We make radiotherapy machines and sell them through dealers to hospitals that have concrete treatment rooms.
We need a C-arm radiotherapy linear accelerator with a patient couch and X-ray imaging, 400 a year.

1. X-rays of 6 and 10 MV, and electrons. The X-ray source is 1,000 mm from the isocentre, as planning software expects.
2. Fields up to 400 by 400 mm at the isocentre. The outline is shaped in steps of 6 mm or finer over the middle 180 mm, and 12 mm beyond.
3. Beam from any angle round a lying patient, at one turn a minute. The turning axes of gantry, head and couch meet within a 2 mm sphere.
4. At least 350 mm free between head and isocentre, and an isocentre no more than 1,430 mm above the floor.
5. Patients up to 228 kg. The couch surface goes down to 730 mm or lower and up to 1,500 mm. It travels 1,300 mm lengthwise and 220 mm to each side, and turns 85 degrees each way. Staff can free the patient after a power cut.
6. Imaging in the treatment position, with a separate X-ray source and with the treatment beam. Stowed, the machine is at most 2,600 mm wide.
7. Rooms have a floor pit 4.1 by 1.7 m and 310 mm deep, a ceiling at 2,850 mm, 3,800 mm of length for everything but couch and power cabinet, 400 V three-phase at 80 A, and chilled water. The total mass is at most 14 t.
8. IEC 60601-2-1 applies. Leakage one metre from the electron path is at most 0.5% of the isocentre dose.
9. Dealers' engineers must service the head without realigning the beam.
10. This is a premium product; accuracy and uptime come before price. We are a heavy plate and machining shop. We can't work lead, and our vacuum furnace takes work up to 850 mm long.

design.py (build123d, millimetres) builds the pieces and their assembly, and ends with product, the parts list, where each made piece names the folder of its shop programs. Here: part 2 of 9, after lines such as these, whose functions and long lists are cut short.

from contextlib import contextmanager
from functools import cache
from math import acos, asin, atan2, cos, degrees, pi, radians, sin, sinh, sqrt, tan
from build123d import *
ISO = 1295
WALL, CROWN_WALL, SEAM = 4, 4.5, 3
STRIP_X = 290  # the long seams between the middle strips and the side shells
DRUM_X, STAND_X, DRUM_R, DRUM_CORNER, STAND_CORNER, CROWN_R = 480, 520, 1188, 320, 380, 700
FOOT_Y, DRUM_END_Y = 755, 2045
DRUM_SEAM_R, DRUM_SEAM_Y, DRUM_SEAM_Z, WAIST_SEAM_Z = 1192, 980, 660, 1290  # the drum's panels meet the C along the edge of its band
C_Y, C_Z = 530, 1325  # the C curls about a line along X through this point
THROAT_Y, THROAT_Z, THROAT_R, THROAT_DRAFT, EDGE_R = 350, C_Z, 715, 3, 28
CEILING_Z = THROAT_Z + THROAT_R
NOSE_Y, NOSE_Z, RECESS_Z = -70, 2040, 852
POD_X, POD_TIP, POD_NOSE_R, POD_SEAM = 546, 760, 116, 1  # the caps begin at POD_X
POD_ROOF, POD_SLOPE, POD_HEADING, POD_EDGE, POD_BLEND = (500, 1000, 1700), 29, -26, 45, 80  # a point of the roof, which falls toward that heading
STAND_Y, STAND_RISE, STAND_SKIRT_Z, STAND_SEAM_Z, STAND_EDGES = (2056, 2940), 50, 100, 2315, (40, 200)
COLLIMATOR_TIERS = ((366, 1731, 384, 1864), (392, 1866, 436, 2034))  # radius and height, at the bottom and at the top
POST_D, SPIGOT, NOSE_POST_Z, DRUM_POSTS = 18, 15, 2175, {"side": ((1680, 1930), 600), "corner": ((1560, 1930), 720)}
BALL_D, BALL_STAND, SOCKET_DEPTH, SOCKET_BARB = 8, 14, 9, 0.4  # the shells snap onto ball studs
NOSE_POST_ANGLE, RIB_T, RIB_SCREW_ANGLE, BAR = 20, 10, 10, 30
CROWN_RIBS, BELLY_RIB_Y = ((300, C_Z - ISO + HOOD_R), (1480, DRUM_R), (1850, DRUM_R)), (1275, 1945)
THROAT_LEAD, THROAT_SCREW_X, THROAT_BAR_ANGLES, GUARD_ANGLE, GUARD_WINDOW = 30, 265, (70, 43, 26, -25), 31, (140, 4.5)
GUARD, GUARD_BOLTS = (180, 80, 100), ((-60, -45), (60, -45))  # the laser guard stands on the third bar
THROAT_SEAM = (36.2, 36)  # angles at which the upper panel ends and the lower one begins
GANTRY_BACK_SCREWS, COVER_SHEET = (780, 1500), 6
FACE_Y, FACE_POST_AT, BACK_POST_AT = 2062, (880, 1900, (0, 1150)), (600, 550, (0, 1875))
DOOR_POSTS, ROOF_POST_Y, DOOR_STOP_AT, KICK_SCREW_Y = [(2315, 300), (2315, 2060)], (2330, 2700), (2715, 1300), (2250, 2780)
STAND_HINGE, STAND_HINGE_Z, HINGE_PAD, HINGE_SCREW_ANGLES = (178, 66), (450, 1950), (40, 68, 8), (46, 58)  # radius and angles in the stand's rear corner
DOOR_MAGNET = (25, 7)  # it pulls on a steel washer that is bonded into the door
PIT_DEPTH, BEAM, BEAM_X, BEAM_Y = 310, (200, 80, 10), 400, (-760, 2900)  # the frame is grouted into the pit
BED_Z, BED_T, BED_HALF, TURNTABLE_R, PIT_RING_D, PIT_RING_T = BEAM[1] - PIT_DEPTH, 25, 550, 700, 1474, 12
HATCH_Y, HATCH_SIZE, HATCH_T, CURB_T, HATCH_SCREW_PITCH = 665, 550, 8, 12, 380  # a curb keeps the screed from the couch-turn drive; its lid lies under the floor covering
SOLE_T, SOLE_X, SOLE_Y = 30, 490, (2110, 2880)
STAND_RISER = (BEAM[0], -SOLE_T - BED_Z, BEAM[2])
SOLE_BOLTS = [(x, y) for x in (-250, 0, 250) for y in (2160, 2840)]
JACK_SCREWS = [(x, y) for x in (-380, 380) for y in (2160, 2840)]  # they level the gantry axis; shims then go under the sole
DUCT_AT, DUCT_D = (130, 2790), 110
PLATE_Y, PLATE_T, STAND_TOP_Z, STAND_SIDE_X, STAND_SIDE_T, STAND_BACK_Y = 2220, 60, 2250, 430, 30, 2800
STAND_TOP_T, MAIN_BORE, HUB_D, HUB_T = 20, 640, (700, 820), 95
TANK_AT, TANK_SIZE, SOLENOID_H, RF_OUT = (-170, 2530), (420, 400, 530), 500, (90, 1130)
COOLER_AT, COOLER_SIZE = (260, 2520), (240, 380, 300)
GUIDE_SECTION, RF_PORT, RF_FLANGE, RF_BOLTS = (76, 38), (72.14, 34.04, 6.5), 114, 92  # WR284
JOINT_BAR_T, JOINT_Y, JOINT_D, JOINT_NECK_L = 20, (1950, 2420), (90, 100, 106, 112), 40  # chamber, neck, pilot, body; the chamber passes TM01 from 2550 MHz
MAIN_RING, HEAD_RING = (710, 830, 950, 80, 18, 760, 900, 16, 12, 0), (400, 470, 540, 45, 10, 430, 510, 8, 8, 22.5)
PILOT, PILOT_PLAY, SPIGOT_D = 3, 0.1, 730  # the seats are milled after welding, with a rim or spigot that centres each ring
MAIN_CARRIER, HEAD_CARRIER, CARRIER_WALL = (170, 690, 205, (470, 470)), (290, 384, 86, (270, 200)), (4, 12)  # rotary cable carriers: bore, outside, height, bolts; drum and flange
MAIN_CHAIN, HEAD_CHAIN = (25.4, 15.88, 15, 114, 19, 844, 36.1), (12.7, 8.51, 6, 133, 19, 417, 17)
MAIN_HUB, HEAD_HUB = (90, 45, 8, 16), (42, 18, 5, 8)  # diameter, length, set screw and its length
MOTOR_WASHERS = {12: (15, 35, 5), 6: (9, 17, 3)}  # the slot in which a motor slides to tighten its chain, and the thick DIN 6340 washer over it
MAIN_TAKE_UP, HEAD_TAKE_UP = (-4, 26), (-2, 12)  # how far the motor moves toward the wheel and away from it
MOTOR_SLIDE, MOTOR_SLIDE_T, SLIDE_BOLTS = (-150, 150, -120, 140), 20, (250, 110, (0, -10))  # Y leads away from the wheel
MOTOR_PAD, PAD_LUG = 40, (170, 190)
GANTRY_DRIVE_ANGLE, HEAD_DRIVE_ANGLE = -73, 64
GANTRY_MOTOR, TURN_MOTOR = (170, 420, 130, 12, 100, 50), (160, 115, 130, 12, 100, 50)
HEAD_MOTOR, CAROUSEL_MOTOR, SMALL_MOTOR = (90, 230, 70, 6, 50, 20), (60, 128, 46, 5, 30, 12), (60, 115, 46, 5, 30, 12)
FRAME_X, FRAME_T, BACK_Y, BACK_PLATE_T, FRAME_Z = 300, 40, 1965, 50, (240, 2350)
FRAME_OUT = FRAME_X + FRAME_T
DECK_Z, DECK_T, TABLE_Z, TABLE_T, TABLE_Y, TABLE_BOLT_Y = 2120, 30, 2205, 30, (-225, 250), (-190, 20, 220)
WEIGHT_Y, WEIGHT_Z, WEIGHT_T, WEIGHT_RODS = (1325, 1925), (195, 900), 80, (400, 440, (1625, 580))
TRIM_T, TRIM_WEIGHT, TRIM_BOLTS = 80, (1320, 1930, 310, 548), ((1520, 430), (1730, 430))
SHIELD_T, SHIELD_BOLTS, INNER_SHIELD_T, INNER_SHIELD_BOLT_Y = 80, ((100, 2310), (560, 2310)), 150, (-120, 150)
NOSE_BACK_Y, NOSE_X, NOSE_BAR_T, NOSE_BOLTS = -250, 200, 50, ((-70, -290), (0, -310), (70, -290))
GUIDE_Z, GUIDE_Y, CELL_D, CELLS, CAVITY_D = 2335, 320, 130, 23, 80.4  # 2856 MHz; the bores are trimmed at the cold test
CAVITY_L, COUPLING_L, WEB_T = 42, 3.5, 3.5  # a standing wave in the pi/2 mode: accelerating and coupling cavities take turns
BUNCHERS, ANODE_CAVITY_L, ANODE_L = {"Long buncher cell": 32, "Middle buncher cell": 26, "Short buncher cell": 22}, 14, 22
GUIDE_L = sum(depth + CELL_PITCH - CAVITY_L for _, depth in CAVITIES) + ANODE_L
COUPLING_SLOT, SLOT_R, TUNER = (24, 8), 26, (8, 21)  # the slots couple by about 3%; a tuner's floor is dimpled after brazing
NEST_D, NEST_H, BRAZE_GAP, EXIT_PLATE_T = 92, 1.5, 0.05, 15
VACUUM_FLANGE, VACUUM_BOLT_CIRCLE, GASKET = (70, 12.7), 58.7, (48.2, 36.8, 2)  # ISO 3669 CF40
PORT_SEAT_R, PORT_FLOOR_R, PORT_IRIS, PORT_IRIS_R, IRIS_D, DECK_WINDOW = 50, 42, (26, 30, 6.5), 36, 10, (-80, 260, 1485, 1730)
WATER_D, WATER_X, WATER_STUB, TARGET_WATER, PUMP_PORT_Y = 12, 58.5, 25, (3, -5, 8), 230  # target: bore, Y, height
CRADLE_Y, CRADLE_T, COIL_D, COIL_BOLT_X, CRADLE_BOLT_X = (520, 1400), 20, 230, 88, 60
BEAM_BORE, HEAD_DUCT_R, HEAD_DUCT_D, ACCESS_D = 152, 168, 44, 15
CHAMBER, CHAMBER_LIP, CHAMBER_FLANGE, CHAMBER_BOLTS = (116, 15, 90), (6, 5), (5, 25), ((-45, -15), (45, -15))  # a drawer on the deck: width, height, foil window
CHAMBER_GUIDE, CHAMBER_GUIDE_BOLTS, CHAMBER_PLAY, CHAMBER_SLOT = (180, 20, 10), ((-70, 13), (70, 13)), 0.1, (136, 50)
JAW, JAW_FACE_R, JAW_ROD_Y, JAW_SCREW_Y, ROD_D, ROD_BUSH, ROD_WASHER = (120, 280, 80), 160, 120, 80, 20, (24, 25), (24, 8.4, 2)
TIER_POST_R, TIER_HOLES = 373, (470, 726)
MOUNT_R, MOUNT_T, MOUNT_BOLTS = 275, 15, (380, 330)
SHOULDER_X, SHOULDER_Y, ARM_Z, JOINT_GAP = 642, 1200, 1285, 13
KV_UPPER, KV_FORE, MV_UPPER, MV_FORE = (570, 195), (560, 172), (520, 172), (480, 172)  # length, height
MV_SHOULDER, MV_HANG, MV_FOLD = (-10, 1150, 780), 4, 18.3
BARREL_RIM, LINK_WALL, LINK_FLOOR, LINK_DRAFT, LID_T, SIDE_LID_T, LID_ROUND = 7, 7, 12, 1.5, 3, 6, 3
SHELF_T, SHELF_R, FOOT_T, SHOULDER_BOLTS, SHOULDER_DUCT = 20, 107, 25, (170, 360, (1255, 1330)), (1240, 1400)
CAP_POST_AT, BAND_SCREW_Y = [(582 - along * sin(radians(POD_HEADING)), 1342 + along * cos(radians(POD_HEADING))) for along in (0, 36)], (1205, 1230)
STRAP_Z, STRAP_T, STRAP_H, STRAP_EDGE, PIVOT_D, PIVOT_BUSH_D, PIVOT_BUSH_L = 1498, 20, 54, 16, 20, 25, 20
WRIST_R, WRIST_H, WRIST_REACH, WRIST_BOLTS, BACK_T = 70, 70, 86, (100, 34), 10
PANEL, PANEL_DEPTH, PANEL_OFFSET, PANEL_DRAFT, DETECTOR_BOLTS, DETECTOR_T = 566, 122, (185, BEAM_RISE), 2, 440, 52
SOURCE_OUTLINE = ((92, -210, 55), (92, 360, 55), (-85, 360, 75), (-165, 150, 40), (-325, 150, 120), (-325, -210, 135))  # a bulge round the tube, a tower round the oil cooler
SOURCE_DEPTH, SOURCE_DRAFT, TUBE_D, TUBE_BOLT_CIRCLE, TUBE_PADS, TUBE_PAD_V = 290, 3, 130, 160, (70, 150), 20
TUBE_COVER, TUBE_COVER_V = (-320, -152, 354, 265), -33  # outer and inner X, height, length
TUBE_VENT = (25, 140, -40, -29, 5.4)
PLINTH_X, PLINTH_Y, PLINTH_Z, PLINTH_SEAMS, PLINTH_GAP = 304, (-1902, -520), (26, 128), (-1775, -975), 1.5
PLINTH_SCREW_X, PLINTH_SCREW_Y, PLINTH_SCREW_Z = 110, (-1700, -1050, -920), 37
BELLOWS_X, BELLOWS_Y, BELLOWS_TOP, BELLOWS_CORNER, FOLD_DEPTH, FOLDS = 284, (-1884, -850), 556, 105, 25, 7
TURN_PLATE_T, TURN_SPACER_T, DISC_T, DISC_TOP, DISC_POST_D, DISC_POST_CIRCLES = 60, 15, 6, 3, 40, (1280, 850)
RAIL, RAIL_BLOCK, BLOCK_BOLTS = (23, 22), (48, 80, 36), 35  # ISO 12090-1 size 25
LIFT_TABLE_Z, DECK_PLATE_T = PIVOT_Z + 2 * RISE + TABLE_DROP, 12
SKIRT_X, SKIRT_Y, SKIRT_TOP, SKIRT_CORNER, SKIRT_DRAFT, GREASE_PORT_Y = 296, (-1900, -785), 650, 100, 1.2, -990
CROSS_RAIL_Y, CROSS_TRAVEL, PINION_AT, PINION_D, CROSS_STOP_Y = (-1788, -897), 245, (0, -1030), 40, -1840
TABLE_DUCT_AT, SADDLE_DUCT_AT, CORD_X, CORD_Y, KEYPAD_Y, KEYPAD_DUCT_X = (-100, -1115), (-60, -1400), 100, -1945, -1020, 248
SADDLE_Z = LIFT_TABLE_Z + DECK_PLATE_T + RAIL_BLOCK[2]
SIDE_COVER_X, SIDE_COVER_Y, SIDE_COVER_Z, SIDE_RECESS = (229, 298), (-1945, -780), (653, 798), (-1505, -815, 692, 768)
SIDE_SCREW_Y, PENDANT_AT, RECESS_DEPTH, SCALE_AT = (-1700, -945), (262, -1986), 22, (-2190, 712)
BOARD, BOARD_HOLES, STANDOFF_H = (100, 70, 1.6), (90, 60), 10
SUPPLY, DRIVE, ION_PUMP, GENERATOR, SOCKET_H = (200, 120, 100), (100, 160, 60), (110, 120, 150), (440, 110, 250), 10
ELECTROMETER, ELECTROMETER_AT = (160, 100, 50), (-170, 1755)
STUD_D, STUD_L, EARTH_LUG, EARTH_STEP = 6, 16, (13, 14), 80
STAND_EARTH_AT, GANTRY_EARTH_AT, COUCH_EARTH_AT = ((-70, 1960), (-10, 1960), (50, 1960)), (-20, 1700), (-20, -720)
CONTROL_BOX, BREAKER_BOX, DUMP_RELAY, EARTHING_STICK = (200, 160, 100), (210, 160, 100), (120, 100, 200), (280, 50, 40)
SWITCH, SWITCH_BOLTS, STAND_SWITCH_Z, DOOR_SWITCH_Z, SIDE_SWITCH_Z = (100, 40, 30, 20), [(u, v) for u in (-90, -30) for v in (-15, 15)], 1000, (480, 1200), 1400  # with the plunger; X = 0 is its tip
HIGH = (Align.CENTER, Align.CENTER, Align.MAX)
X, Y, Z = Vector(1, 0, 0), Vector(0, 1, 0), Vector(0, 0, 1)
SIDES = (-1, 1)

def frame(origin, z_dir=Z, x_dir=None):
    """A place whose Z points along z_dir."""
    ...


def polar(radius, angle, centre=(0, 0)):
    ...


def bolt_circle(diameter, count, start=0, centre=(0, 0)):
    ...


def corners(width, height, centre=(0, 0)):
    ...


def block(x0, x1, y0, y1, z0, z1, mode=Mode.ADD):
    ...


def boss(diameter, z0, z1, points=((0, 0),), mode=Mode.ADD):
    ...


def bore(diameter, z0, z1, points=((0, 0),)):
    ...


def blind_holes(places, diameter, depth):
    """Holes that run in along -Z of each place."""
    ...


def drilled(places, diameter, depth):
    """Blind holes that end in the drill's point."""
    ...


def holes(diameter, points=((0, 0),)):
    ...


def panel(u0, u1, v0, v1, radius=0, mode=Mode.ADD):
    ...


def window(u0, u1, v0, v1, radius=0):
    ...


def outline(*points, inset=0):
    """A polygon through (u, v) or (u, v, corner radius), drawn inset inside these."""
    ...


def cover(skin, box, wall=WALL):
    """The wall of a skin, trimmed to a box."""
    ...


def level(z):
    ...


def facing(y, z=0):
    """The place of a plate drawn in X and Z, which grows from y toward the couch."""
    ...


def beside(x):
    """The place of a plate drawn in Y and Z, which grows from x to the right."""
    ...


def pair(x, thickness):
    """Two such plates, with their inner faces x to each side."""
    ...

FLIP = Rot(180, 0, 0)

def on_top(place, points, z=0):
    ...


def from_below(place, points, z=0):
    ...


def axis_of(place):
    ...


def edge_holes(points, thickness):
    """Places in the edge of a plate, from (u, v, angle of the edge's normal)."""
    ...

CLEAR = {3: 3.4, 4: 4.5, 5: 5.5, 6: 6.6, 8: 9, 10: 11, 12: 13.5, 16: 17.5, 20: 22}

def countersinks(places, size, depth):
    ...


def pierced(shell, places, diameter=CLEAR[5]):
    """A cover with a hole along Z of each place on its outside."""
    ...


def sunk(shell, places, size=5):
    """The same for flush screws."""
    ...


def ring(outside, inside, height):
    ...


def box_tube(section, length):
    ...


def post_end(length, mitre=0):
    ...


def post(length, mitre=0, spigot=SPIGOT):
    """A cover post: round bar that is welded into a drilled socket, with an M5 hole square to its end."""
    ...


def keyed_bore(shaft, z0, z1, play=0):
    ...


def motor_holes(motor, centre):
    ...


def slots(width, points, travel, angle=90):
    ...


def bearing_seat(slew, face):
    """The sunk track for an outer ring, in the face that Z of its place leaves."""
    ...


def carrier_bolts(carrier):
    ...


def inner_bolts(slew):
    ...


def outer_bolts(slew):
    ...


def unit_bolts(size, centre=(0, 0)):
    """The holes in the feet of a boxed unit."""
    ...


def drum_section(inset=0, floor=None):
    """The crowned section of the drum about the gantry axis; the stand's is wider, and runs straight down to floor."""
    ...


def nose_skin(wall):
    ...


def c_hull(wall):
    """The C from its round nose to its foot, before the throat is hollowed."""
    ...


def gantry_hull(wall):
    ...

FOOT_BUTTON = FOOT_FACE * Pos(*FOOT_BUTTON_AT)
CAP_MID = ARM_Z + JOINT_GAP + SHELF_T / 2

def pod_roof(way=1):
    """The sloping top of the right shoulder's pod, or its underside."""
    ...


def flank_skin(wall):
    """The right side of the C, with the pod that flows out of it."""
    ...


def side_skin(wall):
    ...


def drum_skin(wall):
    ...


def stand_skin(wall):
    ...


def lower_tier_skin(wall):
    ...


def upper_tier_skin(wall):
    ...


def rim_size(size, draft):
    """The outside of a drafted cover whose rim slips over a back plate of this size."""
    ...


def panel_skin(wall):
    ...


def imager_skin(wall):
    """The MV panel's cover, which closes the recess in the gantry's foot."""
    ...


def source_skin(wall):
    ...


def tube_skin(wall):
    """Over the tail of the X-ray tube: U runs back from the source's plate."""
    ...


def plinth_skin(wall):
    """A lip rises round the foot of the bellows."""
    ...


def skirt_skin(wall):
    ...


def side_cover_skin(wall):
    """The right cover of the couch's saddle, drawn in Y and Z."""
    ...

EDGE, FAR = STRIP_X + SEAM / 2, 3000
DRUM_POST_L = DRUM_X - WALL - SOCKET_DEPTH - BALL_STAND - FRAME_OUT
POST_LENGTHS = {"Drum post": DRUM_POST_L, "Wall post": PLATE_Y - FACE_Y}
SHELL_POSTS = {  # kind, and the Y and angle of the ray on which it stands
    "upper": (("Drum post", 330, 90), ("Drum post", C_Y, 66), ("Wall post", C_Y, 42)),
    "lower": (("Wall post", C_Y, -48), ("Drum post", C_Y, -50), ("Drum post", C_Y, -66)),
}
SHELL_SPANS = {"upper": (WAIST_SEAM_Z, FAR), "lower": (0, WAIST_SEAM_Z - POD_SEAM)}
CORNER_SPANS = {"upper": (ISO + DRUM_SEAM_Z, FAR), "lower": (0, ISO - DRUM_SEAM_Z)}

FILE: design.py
def under_skin(origin, way):
    """Where a ray first meets the inner face of the C, and the outward normal there."""
    hits = c_hull(WALL).find_intersection_points(Axis(origin, way))
    return next((point, normal) for point, normal in hits if (point - origin).dot(Vector(way)) > 0)


@cache
def shell_posts(shell):
    """(kind, foot, socket) of each post under a shell on the right: it stands where the flank is as far out as its socket reaches."""
    out = []
    for kind, y, angle in SHELL_POSTS[shell]:
        normal = X
        for _ in range(3):
            x = FRAME_OUT + POST_LENGTHS[kind] + BALL_STAND + SOCKET_DEPTH * normal.X
            point, normal = under_skin((x, y, C_Z), (0, *polar(1, angle)))
        ball = point - normal * SOCKET_DEPTH
        out.append((kind, frame((FRAME_OUT, ball.Y, ball.Z), X), frame(point, -normal)))
    return out


NOSE_POSTS = [Rot(0, 0, s * NOSE_POST_ANGLE) * frame((0, -FRAME_OUT, NOSE_POST_Z), -Y, -Z) for s in SIDES]


def nose_socket(foot):
    _, normal = under_skin(foot.position, axis_of(foot))
    point, normal = under_skin(foot.position + Z * SOCKET_DEPTH * normal.Z, axis_of(foot))
    return frame(point, -normal)


def nose_post_length():
    return round(((nose_socket(NOSE_POSTS[0]) * level(SOCKET_DEPTH)).position - NOSE_POSTS[0].position).length - BALL_STAND, 1)


CROWN_RIB_AT = [facing(y + RIB_T / 2, ISO + r - CROWN_R) for y, r in CROWN_RIBS]
BELLY_RIB_AT = [facing(y + RIB_T / 2, ISO - DRUM_R + CROWN_R) * Rot(0, 0, 180) for y in BELLY_RIB_Y]


def drum_posts(panel_name, ways=SIDES):
    """The same under a panel of the drum."""
    row, z = DRUM_POSTS[panel_name]
    return [("Drum post", frame((FRAME_OUT, y, ISO + s * z), X), frame((DRUM_X - WALL, y, ISO + s * z), -X)) for s in ways for y in row]


def side_posts():
    return [post for shell in SHELL_POSTS for post in shell_posts(shell)] + [post for name in DRUM_POSTS for post in drum_posts(name)]


def rib_holes(radius):
    return edge_holes([(*polar(radius, a), a) for a in (90 - RIB_SCREW_ANGLE, 90 + RIB_SCREW_ANGLE)], RIB_T)


def on_throat(angle, x=0):
    """A place on the throat's face, looking out."""
    return frame((x, *polar(THROAT_R, angle, (THROAT_Y, THROAT_Z))), (0, *polar(-1, angle)), X)


THROAT_BAR_AT = [on_throat(a) * level(-WALL) * Rot(90, 0, 0) * level(-RIB_T / 2) for a in THROAT_BAR_ANGLES]
BAR_ENDS, RIB_ENDS = ([(s * FRAME_X, v, 90 - 90 * s) for s in SIDES for v in row] for row in ((-66, -81), (CROWN_R - 215, CROWN_R - 185)))
RIB_SCREWS = [rib * at * level(FRAME_T) for ribs, ends in ((THROAT_BAR_AT, BAR_ENDS), (CROWN_RIB_AT + BELLY_RIB_AT, RIB_ENDS)) for rib in ribs for at in edge_holes(ends, RIB_T)]


def on_side(side, at):
    """A place on the right, or its mirror image on the left."""
    origin, x_dir, z_dir = (Vector(side * v.X, v.Y, v.Z) for v in (at.position, Plane(at).x_dir, axis_of(at)))
    return frame(origin, z_dir, x_dir)


def mirrored(piece, plane=Plane.YZ):
    with BuildPart() as part:
        add(mirror(piece, plane, mode=Mode.PRIVATE))
    return part.part


def band_seam(grow=0):
    """What the C's shells cover, seen from the side."""
    with BuildSketch() as sketch:
        with Locations((C_Y, C_Z)):
            Circle(DRUM_SEAM_R + grow)
        panel(-1000, DRUM_SEAM_Y + grow, 0, 2 * C_Z)
        fillet([v for v in sketch.vertices() if abs(v.X - DRUM_SEAM_Y - grow) < 0.1 and 1 < v.Y < 2 * C_Z - 1], 30 - grow)
    return sketch.sketch.face()


def side_shell(shell):
    with BuildPart() as part:
        add(cover(side_skin, (EDGE, POD_X, -FAR, DRUM_END_Y, *SHELL_SPANS[shell])))
        extrude(beside(0) * band_seam(), FAR, dir=X, mode=Mode.INTERSECT)
    return part.part


def drum_corner(shell):
    with BuildPart() as part:
        add(cover(drum_skin, (EDGE, FAR, DRUM_SEAM_Y - 50, DRUM_END_Y, *CORNER_SPANS[shell])))
        extrude(beside(0) * band_seam(SEAM), FAR, dir=X, mode=Mode.SUBTRACT)
    return part.part


@cache
def make_right_upper_shell():
    return side_shell("upper")


@cache
def make_right_lower_shell():
    return pierced(side_shell("lower"), [FOOT_BUTTON])


def make_left_upper_shell():
    return mirrored(make_right_upper_shell())


def make_left_lower_shell():
    return mirrored(make_right_lower_shell())


def make_nose_cover():
    return cover(nose_skin, (SEAM - EDGE, EDGE - SEAM, -FAR, NOSE_Y, NOSE_Z, FAR))


def make_crown_cover():
    shell = cover(gantry_hull, (SEAM - EDGE, EDGE - SEAM, NOSE_Y + SEAM, DRUM_END_Y, FRAME_Z[1], FAR), CROWN_WALL)
    return pierced(shell, [rib * at for rib in CROWN_RIB_AT for at in rib_holes(CROWN_R)])


def make_belly_cover():
    shell = cover(drum_skin, (SEAM - EDGE, EDGE - SEAM, FOOT_Y + PANEL_DEPTH + 8, DRUM_END_Y, 0, FRAME_Z[0]), CROWN_WALL)
    return pierced(shell, [rib * at for rib in BELLY_RIB_AT for at in rib_holes(CROWN_R)])


def make_right_upper_corner():
    return drum_corner("upper")


def make_right_lower_corner():
    return drum_corner("lower")


def make_left_upper_corner():
    return mirrored(make_right_upper_corner())


def make_left_lower_corner():
    return mirrored(make_right_lower_corner())


def make_drum_side():
    with BuildPart() as part:
        with BuildSketch():
            panel(DRUM_SEAM_Y, DRUM_END_Y, ISO - DRUM_SEAM_Z + SEAM, ISO + DRUM_SEAM_Z - SEAM, 2)
            with Locations((C_Y, C_Z)):
                Circle(DRUM_SEAM_R + SEAM, mode=Mode.SUBTRACT)
        extrude(amount=WALL)
    return part.part


THROAT_SPANS = (90, THROAT_SEAM[0]), (THROAT_SEAM[1], -degrees(asin((THROAT_Z - RECESS_Z) / THROAT_R)))


def throat_panel(start, end):
    """Bent hot over a form; the upper one runs on flat under the head, and the laser guard looks through the lower one."""
    hub = Axis((0, THROAT_Y, THROAT_Z), -X)
    top = Plane((0, THROAT_Y, CEILING_Z + WALL / 2), x_dir=X, z_dir=-Y)
    with BuildSketch(top) as section:
        Rectangle(2 * (EDGE - SEAM), WALL)
    with BuildSketch(top) as opening:
        Rectangle(GUARD_WINDOW[0], 3 * WALL)
    with BuildPart() as part:
        revolve(section.sketch.face().rotate(hub, 90 - start), hub, start - end)
        if end > GUARD_ANGLE:
            extrude(section.sketch.face(), THROAT_LEAD, dir=-Y)
        else:
            revolve(opening.sketch.face().rotate(hub, 90 - GUARD_ANGLE - GUARD_WINDOW[1] / 2), hub, GUARD_WINDOW[1], mode=Mode.SUBTRACT)
    return sunk(part.part, [on_throat(a, s * THROAT_SCREW_X) for a in THROAT_BAR_ANGLES if end < a < start for s in SIDES])


def make_upper_throat_panel():
    return throat_panel(*THROAT_SPANS[0])


def make_throat_panel():
    return throat_panel(*THROAT_SPANS[1])


def make_gantry_back_cover():
    with BuildPart() as part:
        with BuildSketch():
            add(drum_section(WALL + 2))
            holes(HUB_D[1] + 40)
            holes(CLEAR[5], corners(*GANTRY_BACK_SCREWS))
        extrude(amount=COVER_SHEET)
    return part.part


STAND_TRIM_Y = (FACE_Y + SEAM, STAND_Y[1] - 8 - SEAM)
STAND_CORNERS = [Pos(STAND_X - STAND_EDGES[1], STAND_Y[1] - STAND_EDGES[1], z) for z in STAND_HINGE_Z]
STAND_KNUCKLE = Rot(0, 0, STAND_HINGE[1]) * Pos(STAND_HINGE[0], 0)


def hinge_screws(inset=0):
    return edge_holes([(*polar(STAND_EDGES[1] - inset, a), a) for a in HINGE_SCREW_ANGLES], 0)


def make_right_stand_door():
    shell = cover(stand_skin, (0, FAR, *STAND_TRIM_Y, STAND_SKIRT_Z, STAND_SEAM_Z))
    shell = sunk(shell, [corner * at for corner in STAND_CORNERS for at in hinge_screws()])
    return pierced(shell, on_top(beside(STAND_X), [DOOR_STOP_AT]), 22.5)  # IEC 60947-5-1 22 mm button


def make_left_stand_door():
    return mirrored(make_right_stand_door())


def make_stand_roof():
    shell = cover(stand_skin, (-FAR, FAR, *STAND_TRIM_Y, STAND_SEAM_Z + SEAM, FAR))
    return pierced(shell, [Pos(0, y, ISO + STAND_RISE + DRUM_R) for y in ROOF_POST_Y])


def stand_wall(inset, bottom):
    with Locations((0, ISO + STAND_RISE)):
        add(drum_section(inset, bottom - inset - ISO - STAND_RISE))


def make_stand_face():
    with BuildPart() as part:
        with BuildSketch():
            stand_wall(20, 2)
            holes(HUB_D[1] + 20, [(0, ISO)])
            holes(CLEAR[5], corners(*FACE_POST_AT))
        extrude(amount=COVER_SHEET)
    return part.part


def make_stand_back():
    with BuildPart() as part:
        with BuildSketch():
            stand_wall(142, 40)
            holes(CLEAR[5], corners(*BACK_POST_AT))
            with Locations((0, 400), (0, 1900)), GridLocations(260, 30, 2, 10):  # vents
                SlotOverall(220, 8, mode=Mode.SUBTRACT)
        extrude(amount=COVER_SHEET)
    return part.part


def make_kick_plate():
    with BuildPart() as part:
        with BuildSketch():
            panel(FACE_Y + 1, SOLE_Y[1], 2, STAND_SKIRT_Z - 2, 2)
            holes(CLEAR[5], [(y, SOLE_T / 2) for y in KICK_SCREW_Y])
        extrude(amount=WALL)
    return part.part


def make_lower_collimator_cover():
    _, z0, _, z1 = COLLIMATOR_TIERS[0]
    with BuildPart() as part:
        add(cover(lower_tier_skin, (-FAR, FAR, -FAR, FAR, 0, z1)))
        bore(TIER_HOLES[0], z0, z0 + WALL)
        bore(CLEAR[6], z0, z0 + WALL, corners(*MOUNT_BOLTS))
    return part.part


def make_upper_collimator_cover():
    _, z0, _, z1 = COLLIMATOR_TIERS[1]
    with BuildPart() as part:
        add(cover(upper_tier_skin, (-FAR, FAR, -FAR, FAR, 0, z1)))
        bore(TIER_HOLES[1], z0, z0 + WALL)
        bore(CLEAR[5], z0, z0 + WALL, bolt_circle(2 * TIER_POST_R, 4, 45))
    return part.part


def cap_post_length():
    roof = pod_roof().offset(-WALL)
    return round((roof.origin - (*CAP_POST_AT[0], CAP_MID + SHELF_T / 2)).dot(roof.z_dir) / roof.z_dir.Z, 2)


def cap_posts(way):
    return [frame((*p, CAP_MID + way * SHELF_T / 2), way * Z, (*polar(1, POD_HEADING), 0)) for p in CAP_POST_AT]


def cap_screws(way):
    return [at * post_end(cap_post_length(), POD_SLOPE) * level(WALL + 0.3) for at in cap_posts(way)]


BAND_SCREWS = on_top(beside(POD_TIP), [(y, CAP_MID) for y in BAND_SCREW_Y])


def pod_cap(z0, z1):
    return cover(flank_skin, (POD_X + POD_SEAM, FAR, 0, FAR, z0, z1))


def make_tall_shoulder_cap():
    return sunk(pod_cap(WAIST_SEAM_Z, FAR), cap_screws(1))


def make_lower_panel_cap():
    return sunk(pod_cap(0, ARM_Z - KV_UPPER[1] - SIDE_LID_T - 5), cap_screws(-1))


def make_lower_source_cap():
    return mirrored(make_lower_panel_cap())


def make_shoulder_cap():
    return mirrored(sunk(pod_cap(STRAP_Z + STRAP_H + 5, FAR), cap_screws(1)))


def make_shoulder_band():
    return mirrored(sunk(pod_cap(WAIST_SEAM_Z, STRAP_Z - 5), BAND_SCREWS))


def panel_screws(out=0):
    """In the edges of an imager's back plate."""
    return edge_holes([(u * PANEL / 3, v * (PANEL / 2 + out), v * 90) for u in SIDES for v in SIDES], BACK_T)


def source_screws(out=0):
    inset = rim_size(0, SOURCE_DRAFT) / 2 - out
    bottom, top = SOURCE_OUTLINE[0][1] + inset, SOURCE_OUTLINE[1][1] - inset
    return edge_holes([(0, bottom, -90), (-170, bottom, -90), (30, top, 90), (-25, top, 90)], BACK_T)


def make_panel_cover():
    return pierced(cover(panel_skin, (-FAR, FAR, -FAR, FAR, -3, FAR)), panel_screws(WALL), CLEAR[4])


def make_imager_cover():
    shell = cover(imager_skin, (-FAR, FAR, 0, FOOT_Y + PANEL_DEPTH + 3, 0, FAR))
    return pierced(shell, [back_plate_place("imager") * at for at in panel_screws(WALL)], CLEAR[4])


def make_source_cover():
    return pierced(cover(source_skin, (-FAR, FAR, -FAR, FAR, 0.5, FAR)), source_screws(WALL), CLEAR[4])


def make_tube_cover():
    """A slot along its side vents the tube."""
    depth = TUBE_COVER[1] - TUBE_COVER[0]
    with BuildPart() as part:
        add(cover(tube_skin, (1, FAR, -FAR, FAR, 0, FAR)))
        with BuildSketch(Plane.XY.offset(depth)):
            panel(*TUBE_VENT)
        extrude(amount=-WALL, mode=Mode.SUBTRACT)
    return pierced(part.part, [Pos(u, TUBE_COVER_V - TUBE_PAD_V, depth) for u in TUBE_PADS])


def make_source_window():
    with BuildPart() as part:
        with BuildSketch():
            RectangleRounded(120, 440, 25)
        extrude(amount=2)
    return part.part


PLINTH_OPENING = (-255, 255, BELLOWS_Y[0] + 30, BELLOWS_Y[1] - 30, 60)


def plinth_screws(inset=0):
    sides = [frame((s * (PLINTH_X - inset), y, PLINTH_SCREW_Z), s * X) for s in SIDES for y in PLINTH_SCREW_Y]
    return sides + [frame((k * PLINTH_SCREW_X, y - s * inset, PLINTH_SCREW_Z), s * Y) for s, y in zip(SIDES, PLINTH_Y) for k in SIDES]


def plinth_part(x0, y0, y1):
    with BuildPart() as part:
        add(cover(plinth_skin, (x0, FAR, y0, y1, 0, FAR)))
        with BuildSketch(Plane.XY.offset(PLINTH_Z[1] - PLINTH_Z[0])):
            panel(*PLINTH_OPENING)
        extrude(amount=-WALL, mode=Mode.SUBTRACT)
    return pierced(part.part, [level(-PLINTH_Z[0]) * at for at in plinth_screws() if at.position.X > x0 and y0 < at.position.Y < y1])


def make_plinth():
    return plinth_part(-FAR, PLINTH_SEAMS[1] + PLINTH_GAP, FAR)


def make_plinth_side():
    return plinth_part(0, *PLINTH_SEAMS)


def make_plinth_end():
    return plinth_part(-FAR, -FAR, PLINTH_SEAMS[0] - PLINTH_GAP)


def skirt_x(z):
    return SKIRT_X - (z - BELLOWS_TOP) * tan(radians(SKIRT_DRAFT))


SKIRT_NOTCH = (RAIL_BLOCK[0] + 4, LIFT_TABLE_Z + DECK_PLATE_T + 3 - BELLOWS_TOP)


def make_lift_skirt():
    """The cross slides run out through its notches."""
    z, (width, sill) = LIFT_TABLE_Z + DECK_PLATE_T / 2, SKIRT_NOTCH
    with BuildPart() as part:
        add(cover(skirt_skin, (-FAR, FAR, -FAR, FAR, 0, SKIRT_TOP - BELLOWS_TOP)))
        for y in CROSS_RAIL_Y:
            block(-FAR, FAR, y - width / 2, y + width / 2, sill, FAR, Mode.SUBTRACT)
    shell = pierced(part.part, [frame((s * skirt_x(z), y, z - BELLOWS_TOP), s * X) for s in SIDES for y in SIDE_SCREW_Y])
    return pierced(shell, [frame((s * skirt_x(z), GREASE_PORT_Y, z + 16 - BELLOWS_TOP), s * X) for s in SIDES], 12)


CONTACT_EDGE_AT, RELEASE_PAD_AT = (sum(SIDE_COVER_Y) / 2, SIDE_COVER_Z[0] + 5), (SIDE_RECESS[0] + 100, SIDE_RECESS[2] + 28)


def make_right_saddle_cover():
    shell = cover(side_cover_skin, (-FAR, 0, SIDE_COVER_Z[0], FAR, 0, FAR))
    depth = SIDE_COVER_X[1] - SIDE_COVER_X[0]
    return pierced(shell, [Pos(y, SADDLE_Z + DECK_PLATE_T / 2, depth) for y in SIDE_SCREW_Y] + [Pos(KEYPAD_Y - 60, sum(SIDE_RECESS[2:]) / 2, depth - RECESS_DEPTH), Pos(*RELEASE_PAD_AT, depth - RECESS_DEPTH), Pos(*CONTACT_EDGE_AT, depth)])


def make_left_saddle_cover():
    return mirrored(make_right_saddle_cover(), Plane.XY)


def make_flank_post():
    return post(nose_post_length())


def make_drum_post():
    return post(DRUM_POST_L)


def make_wall_post():
    return post(PLATE_Y - FACE_Y)


def make_door_post():
    return post(STAND_X - WALL - ROD_WASHER[2] - DOOR_MAGNET[1] - STAND_SIDE_X - STAND_SIDE_T)


def make_roof_post():
    return post(ISO + STAND_RISE + DRUM_R - WALL - STAND_TOP_Z - STAND_TOP_T - 0.1)


def make_cap_post():
    return post(cap_post_length(), POD_SLOPE, SHELF_T / 2 - 0.5)


def make_throat_bar():
    with BuildPart() as part:
        with BuildSketch():
            add(outline((-STRIP_X + 10, 0), (STRIP_X - 10, 0), (FRAME_X, -25), (FRAME_X, -90), (-FRAME_X, -90), (-FRAME_X, -25)))
            holes(CLEAR[5], GUARD_BOLTS)
        extrude(amount=RIB_T)
        blind_holes(edge_holes([(s * THROAT_SCREW_X, 0, 90) for s in SIDES], RIB_T), 5, 12)
        blind_holes(edge_holes(BAR_ENDS, RIB_T), 5, 16)
    return part.part


def make_stand_bar():
    with BuildPart() as part:
        Box(2 * STAND_SIDE_X, BAR, BAR, align=HIGH)
        drilled([Pos(s * BACK_POST_AT[0] / 2, 0) for s in SIDES], POST_D, SPIGOT)
    return part.part


def make_crown_rib():
    with BuildPart() as part:
        with BuildSketch():
            Circle(CROWN_R - CROWN_WALL)
            panel(-FRAME_X, FRAME_X, CROWN_R - 230, CROWN_R, mode=Mode.INTERSECT)
            add(outline((-250, 0), (250, 0), (250, CROWN_R - 100, 30), (110, CROWN_R - 55, 30), (-110, CROWN_R - 55, 30), (-250, CROWN_R - 100, 30)), mode=Mode.SUBTRACT)
        extrude(amount=RIB_T)
        blind_holes(rib_holes(CROWN_R - CROWN_WALL), 5, 12)
        blind_holes(edge_holes(RIB_ENDS, RIB_T), 5, 16)
    return part.part


# ======== Base frame and stand ========
GANTRY_MOTOR_AT = polar(MAIN_CHAIN[5], GANTRY_DRIVE_ANGLE, (0, ISO))
TURN_MOTOR_AT = (0, MAIN_CHAIN[5])
GANTRY_SLIDE_AT = Pos(*GANTRY_MOTOR_AT) * Rot(0, 0, GANTRY_DRIVE_ANGLE - 90)
HEAD_MOTOR_AT = polar(HEAD_CHAIN[5], HEAD_DRIVE_ANGLE)
STAND_UNITS = (
    ("Motor supply", SUPPLY, (-250, 2050)), ("Logic supply", SUPPLY, (-250, 1880)), ("Mains servo drive", SUPPLY, (250, 1880)),
    ("KV generator", GENERATOR, (0, 2185)), ("Breaker box", BREAKER_BOX, (-250, 1705)), ("Fuse box", SUPPLY, (250, 1715)),
)
SIDE_UNITS, SIDE_UNIT_AT, BATTERY_AT = ("RF driver", "Gas unit"), Pos(2735, 1445) * Rot(0, 0, 90), Pos(2735, 1780) * Rot(0, 0, 90)
STAND_BOARD_AT, GANTRY_BOARD_AT, GANTRY_DRIVE_AT, MAGNET_SUPPLY_AT = (250, 2060), (150, 1900), (-150, 1900), [(s * 150, 2045) for s in SIDES]
PIT_POSTS = bolt_circle(2 * TURNTABLE_R + 40, 4, 45)  # they hold the pit ring until the screed is poured
ION_PUMP_AT, GUN_DRIVER_AT = [(-200, 380), (-200, 1760)], (165, 1890)


def make_base_beam():
    return box_tube(BEAM, BEAM_Y[1] - BEAM_Y[0])


def make_base_tie():
    return box_tube(BEAM, 2 * BEAM_X - BEAM[0])


def make_stand_riser():
    return box_tube(STAND_RISER, SOLE_Y[1] - SOLE_Y[0])


def make_turntable_bed():
    """The turn motor hangs in its notch, and lifts out through the hatch over it."""
    y, notch = TURN_MOTOR_AT[1], TURN_MOTOR[0] / 2 + 10
    with BuildPart() as part:
        with BuildSketch():
            RectangleRounded(2 * BED_HALF, 2 * BED_HALF, 40)
            panel(-BEAM_X, BEAM_X, 0, HATCH_Y + HATCH_SIZE + 2 * CURB_T, 40)
            window(-notch, notch, y - notch, FAR, 20)
            holes(400)
            holes(POST_D, PIT_POSTS)
            holes(MAIN_RING[7], outer_bolts(MAIN_RING))
        extrude(amount=BED_T)
        bearing_seat(MAIN_RING, level(BED_T))
    return part.part


DRAW_SCREW_X = [s * SLIDE_BOLTS[0] / 2 for s in SIDES]


def make_motor_slide():
    """Holds a gearmotor close behind its pinion; two screws draw it outward to tighten the chain."""
    with BuildPart() as part:
        with BuildSketch():
            panel(*MOTOR_SLIDE, 10)
            motor_holes(GANTRY_MOTOR, (0, 0))
            slots(MOTOR_WASHERS[12][0], corners(*SLIDE_BOLTS), MAIN_TAKE_UP, -90)  # the bolts stand still, so the slots run toward the wheel
        extrude(amount=MOTOR_SLIDE_T)
        blind_holes(edge_holes([(x, MOTOR_SLIDE[3], 90) for x in DRAW_SCREW_X], MOTOR_SLIDE_T), 10, 45)
    return part.part

def make_motor_pad():
    """It stands on edge; X runs along the slide's way."""
    (lug, end), top = PAD_LUG, MOTOR_PAD + MOTOR_SLIDE_T
    with BuildPart() as part:
        extrude(outline((MOTOR_SLIDE[2], 0), (end, 0), (end, top + 4), (lug, top + 4), (lug, MOTOR_PAD, 2), (MOTOR_SLIDE[2], MOTOR_PAD)), MOTOR_PAD, dir=Z)
        blind_holes(edge_holes([(v, MOTOR_PAD, 90) for _, v in corners(*SLIDE_BOLTS)[:2]], MOTOR_PAD), 12, 26)
        blind_holes(edge_holes([(end, top - MOTOR_SLIDE_T / 2, 0)], MOTOR_PAD), CLEAR[10], end - lug)
    return part.part


def make_pit_post():
    with BuildPart() as part:
        boss(POST_D, -SPIGOT, DISC_TOP - BED_Z - BED_T)
    return part.part


def make_pit_ring():
    with BuildPart() as part:
        add(ring(PIT_RING_D, 2 * TURNTABLE_R + 6, PIT_RING_T))
        bore(POST_D, 0, PIT_RING_T, PIT_POSTS)
    return part.part


CURB_TOP = DISC_TOP - PIT_RING_T
CURB_AT = [at * Pos(HATCH_Y + HATCH_SIZE / 2, 0) for at in pair(HATCH_SIZE / 2 - CURB_T, CURB_T)] + [facing(HATCH_Y + HATCH_SIZE + CURB_T)]
CURB_HOLES = edge_holes([(s * HATCH_SCREW_PITCH / 2, CURB_TOP, 90) for s in SIDES], CURB_T)
HATCH_SCREWS = [tuple((curb * at).position)[:2] for curb in CURB_AT for at in CURB_HOLES]


def make_hatch_curb():
    with BuildPart() as part:
        with BuildSketch():
            panel(-HATCH_SIZE / 2, HATCH_SIZE / 2, BED_Z + BED_T, CURB_TOP)
        extrude(amount=CURB_T)
        blind_holes(CURB_HOLES, 5, 12)
    return part.part


def make_floor_hatch():
    """It covers motor, pinion and chain up to the pit ring; 1.5 kN on its middle stress it with 70 MPa."""
    with BuildPart() as part:
        with BuildSketch():
            panel(-HATCH_SIZE / 2, HATCH_SIZE / 2, HATCH_Y, HATCH_Y + HATCH_SIZE + CURB_T, 4)
            holes(PIT_RING_D + 2)
        extrude(amount=HATCH_T)
        countersinks(on_top(Pos(), HATCH_SCREWS, HATCH_T), 5, HATCH_T)
    return part.part


def sole_plate(hole):
    with BuildPart() as part:
        with BuildSketch():
            panel(-SOLE_X, SOLE_X, *SOLE_Y, 10)
            holes(hole, SOLE_BOLTS)
            holes(DUCT_D, [DUCT_AT])
        extrude(amount=SOLE_T)
    return part.part


def make_stand_bed():
    return sole_plate(20)


def make_stand_sole():
    with BuildPart() as part:
        add(sole_plate(CLEAR[20]))
        bore(16, 0, SOLE_T, JACK_SCREWS)
        bore(8, 0, SOLE_T, unit_bolts(TANK_SIZE, TANK_AT) + unit_bolts(COOLER_SIZE, COOLER_AT))
        blind_holes(edge_holes([(s * SOLE_X, y, 90 - 90 * s) for s in SIDES for y in KICK_SCREW_Y], SOLE_T), 5, 12)
    return part.part


def make_stand_front_plate():
    with BuildPart() as part:
        with BuildSketch():
            panel(-STAND_SIDE_X - STAND_SIDE_T, STAND_SIDE_X + STAND_SIDE_T, SOLE_T, STAND_TOP_Z)
            with Locations((0, ISO)):
                Circle(MAIN_RING[2] / 2 + 10)
            holes(MAIN_BORE, [(0, ISO)])
            holes(MAIN_RING[7], [(x, z + ISO) for x, z in outer_bolts(MAIN_RING)])
            holes(CLEAR[6], [(x, z + ISO) for x, z in carrier_bolts(MAIN_CARRIER)])
            with Locations(GANTRY_SLIDE_AT):
                room = GANTRY_MOTOR[0] / 2 + 5
                window(-room, room, MAIN_TAKE_UP[0] - room, MAIN_TAKE_UP[1] + room, 20)
        extrude(amount=PLATE_T)
        bearing_seat(MAIN_RING, Pos(0, ISO, PLATE_T))
        blind_holes(on_top(Pos(), corners(2 * (STAND_X - WALL + SWITCH_BOLTS[0][0]), 2 * SWITCH_BOLTS[1][1], (0, STAND_SWITCH_Z)), PLATE_T), 5, 14)
        drilled(on_top(Pos(), corners(*FACE_POST_AT), PLATE_T), POST_D, SPIGOT)
        blind_holes(from_below(Pos(), [p for _, size, at in STAND_UNITS for p in unit_bolts(size, at)]), 5, 12)
        blind_holes(from_below(Pos(), corners(*BOARD_HOLES, STAND_BOARD_AT)), 3, 8)
        blind_holes(from_below(Pos(), STAND_EARTH_AT), STUD_D, 14)
    return part.part


def make_stand_side_plate():
    with BuildPart() as part:
        with BuildSketch():
            panel(PLATE_Y + PLATE_T, STAND_BACK_Y, SOLE_T, STAND_TOP_Z)
            for z0, z1 in ((420, 1150), (1400, 2080)):
                window(PLATE_Y + 180, STAND_BACK_Y - 130, z0, z1, 60)
            holes(POST_D, DOOR_POSTS)
            with Locations(SIDE_UNIT_AT, BATTERY_AT):
                holes(5, unit_bolts(SUPPLY))
        extrude(amount=STAND_SIDE_T)
    return part.part


def make_stand_top_plate():
    with BuildPart() as part:
        with BuildSketch():
            panel(-STAND_SIDE_X - 15, STAND_SIDE_X + 15, PLATE_Y + 15, STAND_BACK_Y, 10)
            holes(160, [(s * 250, 2530) for s in SIDES])
            holes(POST_D, [(0, y) for y in ROOF_POST_Y])
        extrude(amount=STAND_TOP_T)
    return part.part


def make_joint_bar():
    """Holds the microwave rotary joint on the gantry axis."""
    with BuildPart() as part:
        with BuildSketch():
            RectangleRounded(140, MAIN_BORE + 120, 10)
            holes(JOINT_D[2] + 1)
            window(0, 100, -GUIDE_SECTION[1] / 2 - 2, GUIDE_SECTION[1] / 2 + 2)
            holes(6, corners(RF_BOLTS, RF_BOLTS))
        extrude(amount=JOINT_BAR_T)
    return part.part


# ======== Chain drives ========
def pitch_radius(chain, teeth):
    return chain[0] / 2 / sin(pi / teeth)


def tip_radius(chain, teeth):
    return pitch_radius(chain, teeth) + 0.3 * chain[1]


def sprocket_outline(chain, teeth):
    """Roller seats with straight flanks."""
    radius, tip, seat = pitch_radius(chain, teeth), tip_radius(chain, teeth), 0.51 * chain[1]
    step = 360 / teeth
    with BuildSketch() as sketch:
        with BuildLine():
            edges = []
            for k in range(teeth):
                centre = polar(radius, k * step)
                before, root, after = (polar(seat, k * step + a, centre) for a in (240, 180, 120))
                land = [polar(tip, (k + f) * step) for f in (-0.43, 0.43, 0.57)]
                edges += [Edge.make_line(land[0], before), Edge.make_three_point_arc(before, root, after), Edge.make_line(after, land[1]), Edge.make_line(*land[1:])]
            add(edges)
        make_face()
    return sketch.sketch


def chain_wheel(chain, slew, hole):
    with BuildPart() as part:
        with BuildSketch():
            add(sprocket_outline(chain, chain[3]))
            holes(hole)
            holes(CLEAR[slew[7]], inner_bolts(slew))
        extrude(amount=chain[2])
    return part.part


def chain_pinion(chain, shaft, hub):
    """The teeth stand on Z = 0; the hub lies toward the motor, with a set screw over the key."""
    diameter, length, set_screw, _ = hub
    with BuildPart() as part:
        extrude(sprocket_outline(chain, chain[4]), chain[2], dir=Z)
        boss(diameter, -length, 0)
        keyed_bore(shaft, -length, chain[2])
        blind_holes([frame((diameter / 2, 0, -length / 2), X)], set_screw, diameter / 2)
    return part.part


def make_main_sprocket():
    return chain_wheel(MAIN_CHAIN, MAIN_RING, SPIGOT_D)


def make_main_pinion():
    return chain_pinion(MAIN_CHAIN, GANTRY_MOTOR[5], MAIN_HUB)


def make_head_sprocket():
    return chain_wheel(HEAD_CHAIN, HEAD_RING, HEAD_RING[0] - 6)


def make_head_pinion():
    return chain_pinion(HEAD_CHAIN, HEAD_MOTOR[5], HEAD_HUB)


# ======== Gantry frame ========
def hub_ring(height):
    with BuildPart() as part:
        add(ring(HUB_D[1], HUB_D[0], height))
        add(ring(SPIGOT_D - PILOT_PLAY, HUB_D[0], height + PILOT))
        bore(CLEAR[16], 0, height, inner_bolts(MAIN_RING))
    return part.part


def make_gantry_hub():
    return hub_ring(HUB_T)


def make_gantry_back_plate():
    z0, z1 = FRAME_Z
    right = [(FRAME_OUT, z0), (450, z0 + 150), (450, z1 - 150), (FRAME_OUT, z1)]
    with BuildPart() as part:
        with BuildSketch():
            add(outline(*right, *[(-x, z) for x, z in right[::-1]]))
            holes(MAIN_BORE, [(0, ISO)])
            holes(CLEAR[16], [(x, z + ISO) for x, z in inner_bolts(MAIN_RING)])
            holes(CLEAR[6], [(x, z + ISO) for x, z in carrier_bolts(MAIN_CARRIER)])
        extrude(amount=BACK_PLATE_T)
        blind_holes(from_below(Pos(), corners(*GANTRY_BACK_SCREWS, (0, ISO))), 5, 12)
        blind_holes(on_top(Pos(), unit_bolts(DRIVE, GANTRY_DRIVE_AT) + unit_bolts(ELECTROMETER, ELECTROMETER_AT) + [p for at in MAGNET_SUPPLY_AT for p in unit_bolts(SUPPLY, at)], BACK_PLATE_T), 5, 12)
        blind_holes(on_top(Pos(), corners(*BOARD_HOLES, GANTRY_BOARD_AT), BACK_PLATE_T), 3, 8)
        blind_holes(on_top(Pos(), [GANTRY_EARTH_AT], BACK_PLATE_T), STUD_D, 14)
    return part.part


def make_gantry_side_plate():
    z0, z1 = FRAME_Z
    throat = [(800, 700), *[polar(THROAT_R + 45, a, (THROAT_Y, THROAT_Z)) for a in range(-40, 81, 15)], (400, DECK_Z - 15)]
    with BuildPart() as part:
        with BuildSketch():
            add(outline((-250, DECK_Z - 15), (-250, 2300), (-160, 2410), (700, 2410), (950, z1), (BACK_Y - 105, z1), (BACK_Y, z1 - 160), (BACK_Y, z0), (860, z0), (800, z0 + 60), *throat))
            window(1500, 1860, 1020, 1600, 60)
            add(outline((1230, 1700, 30), (1560, 1700, 30), (1230, 2050, 30)), mode=Mode.SUBTRACT)
            holes(170, [MV_SHOULDER[1:]])
            holes(70, [SHOULDER_DUCT])
            with Locations((0, DECK_Z + DECK_T)):
                window(-CHAMBER_SLOT[0] / 2, CHAMBER_SLOT[0] / 2, -2, CHAMBER_SLOT[1] - 2, 4)
                holes(5, CHAMBER_BOLTS)
            holes(POST_D, [(at.position.Y, at.position.Z) for _, at, _ in side_posts()])
            holes(CLEAR[5], [(at.position.Y, at.position.Z) for at in RIB_SCREWS if at.position.X > 0])
            holes(16, corners(*SHOULDER_BOLTS) + list(SHIELD_BOLTS + TRIM_BOLTS))
            holes(CLEAR[20], corners(*WEIGHT_RODS))
            holes(CLEAR[12], [(y, TABLE_Z + TABLE_T / 2) for y in TABLE_BOLT_Y])
        extrude(amount=FRAME_T)
    return part.part


CHAMBER_GUIDE_AT = [Rot(0, 0, turn) * Pos(0, CHAMBER[0] / 2 + CHAMBER_PLAY, DECK_Z + DECK_T) for turn in (0, 180)]
CHAMBER_GUIDE_SCREWS = [seat for at in CHAMBER_GUIDE_AT for seat in on_top(at, CHAMBER_GUIDE_BOLTS, CHAMBER_GUIDE[2])]


def make_gantry_deck():
    right = [(150, -FRAME_OUT - 10), (FRAME_X, -250), (FRAME_X, BACK_Y)]
    with BuildPart() as part:
        with BuildSketch():
            add(outline(*right, *[(-x, y) for x, y in right[::-1]]))
            holes(BEAM_BORE)
            holes(5, [(at.position.X, at.position.Y) for at in CHAMBER_GUIDE_SCREWS] + [p for at in ION_PUMP_AT for p in unit_bolts(ION_PUMP, at)] + unit_bolts(SUPPLY, GUN_DRIVER_AT))
            holes(CLEAR[8], outer_bolts(HEAD_RING) + [(s * CRADLE_BOLT_X, y - CRADLE_T / 2) for s in SIDES for y in CRADLE_Y])
            holes(CLEAR[6], carrier_bolts(HEAD_CARRIER))
            slots(HEAD_MOTOR[4] + 2, [HEAD_MOTOR_AT], HEAD_TAKE_UP, HEAD_DRIVE_ANGLE)
            slots(MOTOR_WASHERS[6][0], corners(HEAD_MOTOR[2], HEAD_MOTOR[2], HEAD_MOTOR_AT), HEAD_TAKE_UP, HEAD_DRIVE_ANGLE)
            window(*DECK_WINDOW, 20)
            holes(50, [(0, HEAD_DUCT_R)])
        extrude(amount=DECK_T)
        bearing_seat(HEAD_RING, FLIP)
    return part.part


def make_recess_wall():
    with BuildPart() as part:
        with BuildSketch():
            panel(-FRAME_X, FRAME_X, FRAME_Z[0], 960)
        extrude(amount=SHELF_T)
    return part.part


def weight_plate(thickness):
    with BuildPart() as part:
        with BuildSketch():
            panel(*WEIGHT_Y, *WEIGHT_Z, 30)
            holes(CLEAR[20], corners(*WEIGHT_RODS))
        extrude(amount=thickness)
    return part.part


def make_counterweight_slab():
    return weight_plate(WEIGHT_T)


def make_counterweight_packer():  # ground or shimmed at assembly to the width that the welded frame leaves
    return weight_plate(2 * FRAME_X % WEIGHT_T)


def make_trim_weight():
    with BuildPart() as part:
        with BuildSketch():
            panel(*TRIM_WEIGHT, 20)
            for y, z in corners(*WEIGHT_RODS)[::2]:
                window(y - 25, y + 25, 0, z + 25, 20)
            holes(CLEAR[16], TRIM_BOLTS)
        extrude(amount=TRIM_T)
    return part.part


def make_side_shield():
    with BuildPart() as part:
        with BuildSketch():
            add(outline((-170, 2245), (-30, 2385), (640, 2385), (800, 2330), (800, 2245)))
            window(CROWN_RIBS[0][0] - 45, CROWN_RIBS[0][0] + 45, 2340, FAR, 20)
            holes(CLEAR[16], SHIELD_BOLTS)
        extrude(amount=SHIELD_T)
    return part.part


def nose_block(thickness, hole):
    reach = FRAME_OUT / cos(radians(NOSE_POST_ANGLE))
    shoulder = NOSE_X * tan(radians(NOSE_POST_ANGLE)) - reach
    with BuildPart() as part:
        extrude(outline((0, -reach), (NOSE_X, shoulder), (NOSE_X, NOSE_BACK_Y), (-NOSE_X, NOSE_BACK_Y), (-NOSE_X, shoulder)), thickness, dir=Z)
        bore(hole, 0, thickness, NOSE_BOLTS)
    return part.part


def make_nose_bar():
    """Steel, welded to the deck: it holds the posts of the nose cover and the bolts of the nose shield."""
    with BuildPart() as part:
        add(nose_block(NOSE_BAR_T, 16))
        drilled([level(-DECK_Z - DECK_T) * at for at in NOSE_POSTS], POST_D, SPIGOT)
    return part.part


def make_nose_shield():
    return nose_block(INNER_SHIELD_T, CLEAR[16])


# ======== Beam line ========
GUIDE_START = frame((0, GUIDE_Y, GUIDE_Z), Y, -X)
GUIDE_ENDS = [GUIDE_START * level(-EXIT_PLATE_T) * FLIP, GUIDE_START * level(GUIDE_L)]
EXIT_FACE, GUN_FACE = (end * level(VACUUM_FLANGE[1] - NEST_H) for end in GUIDE_ENDS)
WATER_Y = [(end * level(WATER_STUB)).position.Y for end in GUIDE_ENDS]
VACUUM_BOLTS = bolt_circle(VACUUM_BOLT_CIRCLE, 6)


def water_grooves(length):
    """The cooling tubes lie outside, so that no joint parts water from vacuum; in the furnace a rod in each groove clocks the cells."""
    with BuildSketch() as grooves, Locations(*[(s * (WATER_X + WATER_D / 2), 0) for s in SIDES]):
        SlotCenterToCenter(WATER_D, WATER_D)
    extrude(grooves.sketch, length, dir=Z, mode=Mode.SUBTRACT)


def nesting_disc(length, seat):
    """Its spigot nests in the next one's seat; the braze wire lies between their chamfers."""
    with BuildPart() as part:
        boss(CELL_D, 0, length)
        chamfer(part.edges().filter_by(GeomType.CIRCLE), 0.5)
        boss(NEST_D - BRAZE_GAP, length, length + NEST_H)
        bore(seat, 0, NEST_H)
        bore(IRIS_D, 0, length + NEST_H)
        water_grooves(length)
    return part.part


def cavity_cell(depth, slot_angle):
    """A cavity, and the web whose two slots pass the power on to the next."""
    with BuildPart() as part:
        add(nesting_disc(depth + WEB_T, NEST_D))
        bore(CAVITY_D, 0, NEST_H + depth)
        with BuildSketch(Plane.XY.offset(NEST_H + depth)), PolarLocations(SLOT_R, 2, slot_angle):
            SlotOverall(*COUPLING_SLOT, rotation=90)
        extrude(amount=WEB_T, mode=Mode.SUBTRACT)
    return part.part


def tuners(depth):
    drilled(edge_holes([(*polar(CELL_D / 2, a), a) for a in (45, 135)], depth + 2 * NEST_H), *TUNER)


def tuned_cell(depth):
    with BuildPart() as part:
        add(cavity_cell(depth, 0))
        tuners(depth)
    return part.part


def make_guide_cell():
    return tuned_cell(CAVITY_L)


def make_long_buncher_cell():
    return tuned_cell(BUNCHERS["Long buncher cell"])


def make_middle_buncher_cell():
    return tuned_cell(BUNCHERS["Middle buncher cell"])


def make_short_buncher_cell():
    return tuned_cell(BUNCHERS["Short buncher cell"])


def make_anode_cell():
    """The first and shortest cavity; the gun's flange is brazed into its back."""
    with BuildPart() as part:
        add(nesting_disc(ANODE_L, NEST_D))
        bore(CAVITY_D, 0, NEST_H + ANODE_CAVITY_L)
        bore(NEST_D, ANODE_L, ANODE_L + NEST_H)
        bore(VACUUM_FLANGE[0], ANODE_L - NEST_H, ANODE_L)
        tuners(ANODE_CAVITY_L)
    return part.part


def make_coupling_cell():  # on the axis
    return cavity_cell(COUPLING_L, 90)


def make_exit_plate():
    return nesting_disc(EXIT_PLATE_T, VACUUM_FLANGE[0])


def make_water_tube():
    return ring(WATER_D, WATER_D - 2, WATER_Y[1] - WATER_Y[0])


STUB_SECTION = (*GUIDE_SECTION, RF_PORT[2] + 2)
STUB_SEAT = (GUIDE_SECTION[0] + BRAZE_GAP, GUIDE_SECTION[1] + BRAZE_GAP, STUB_SECTION[2])
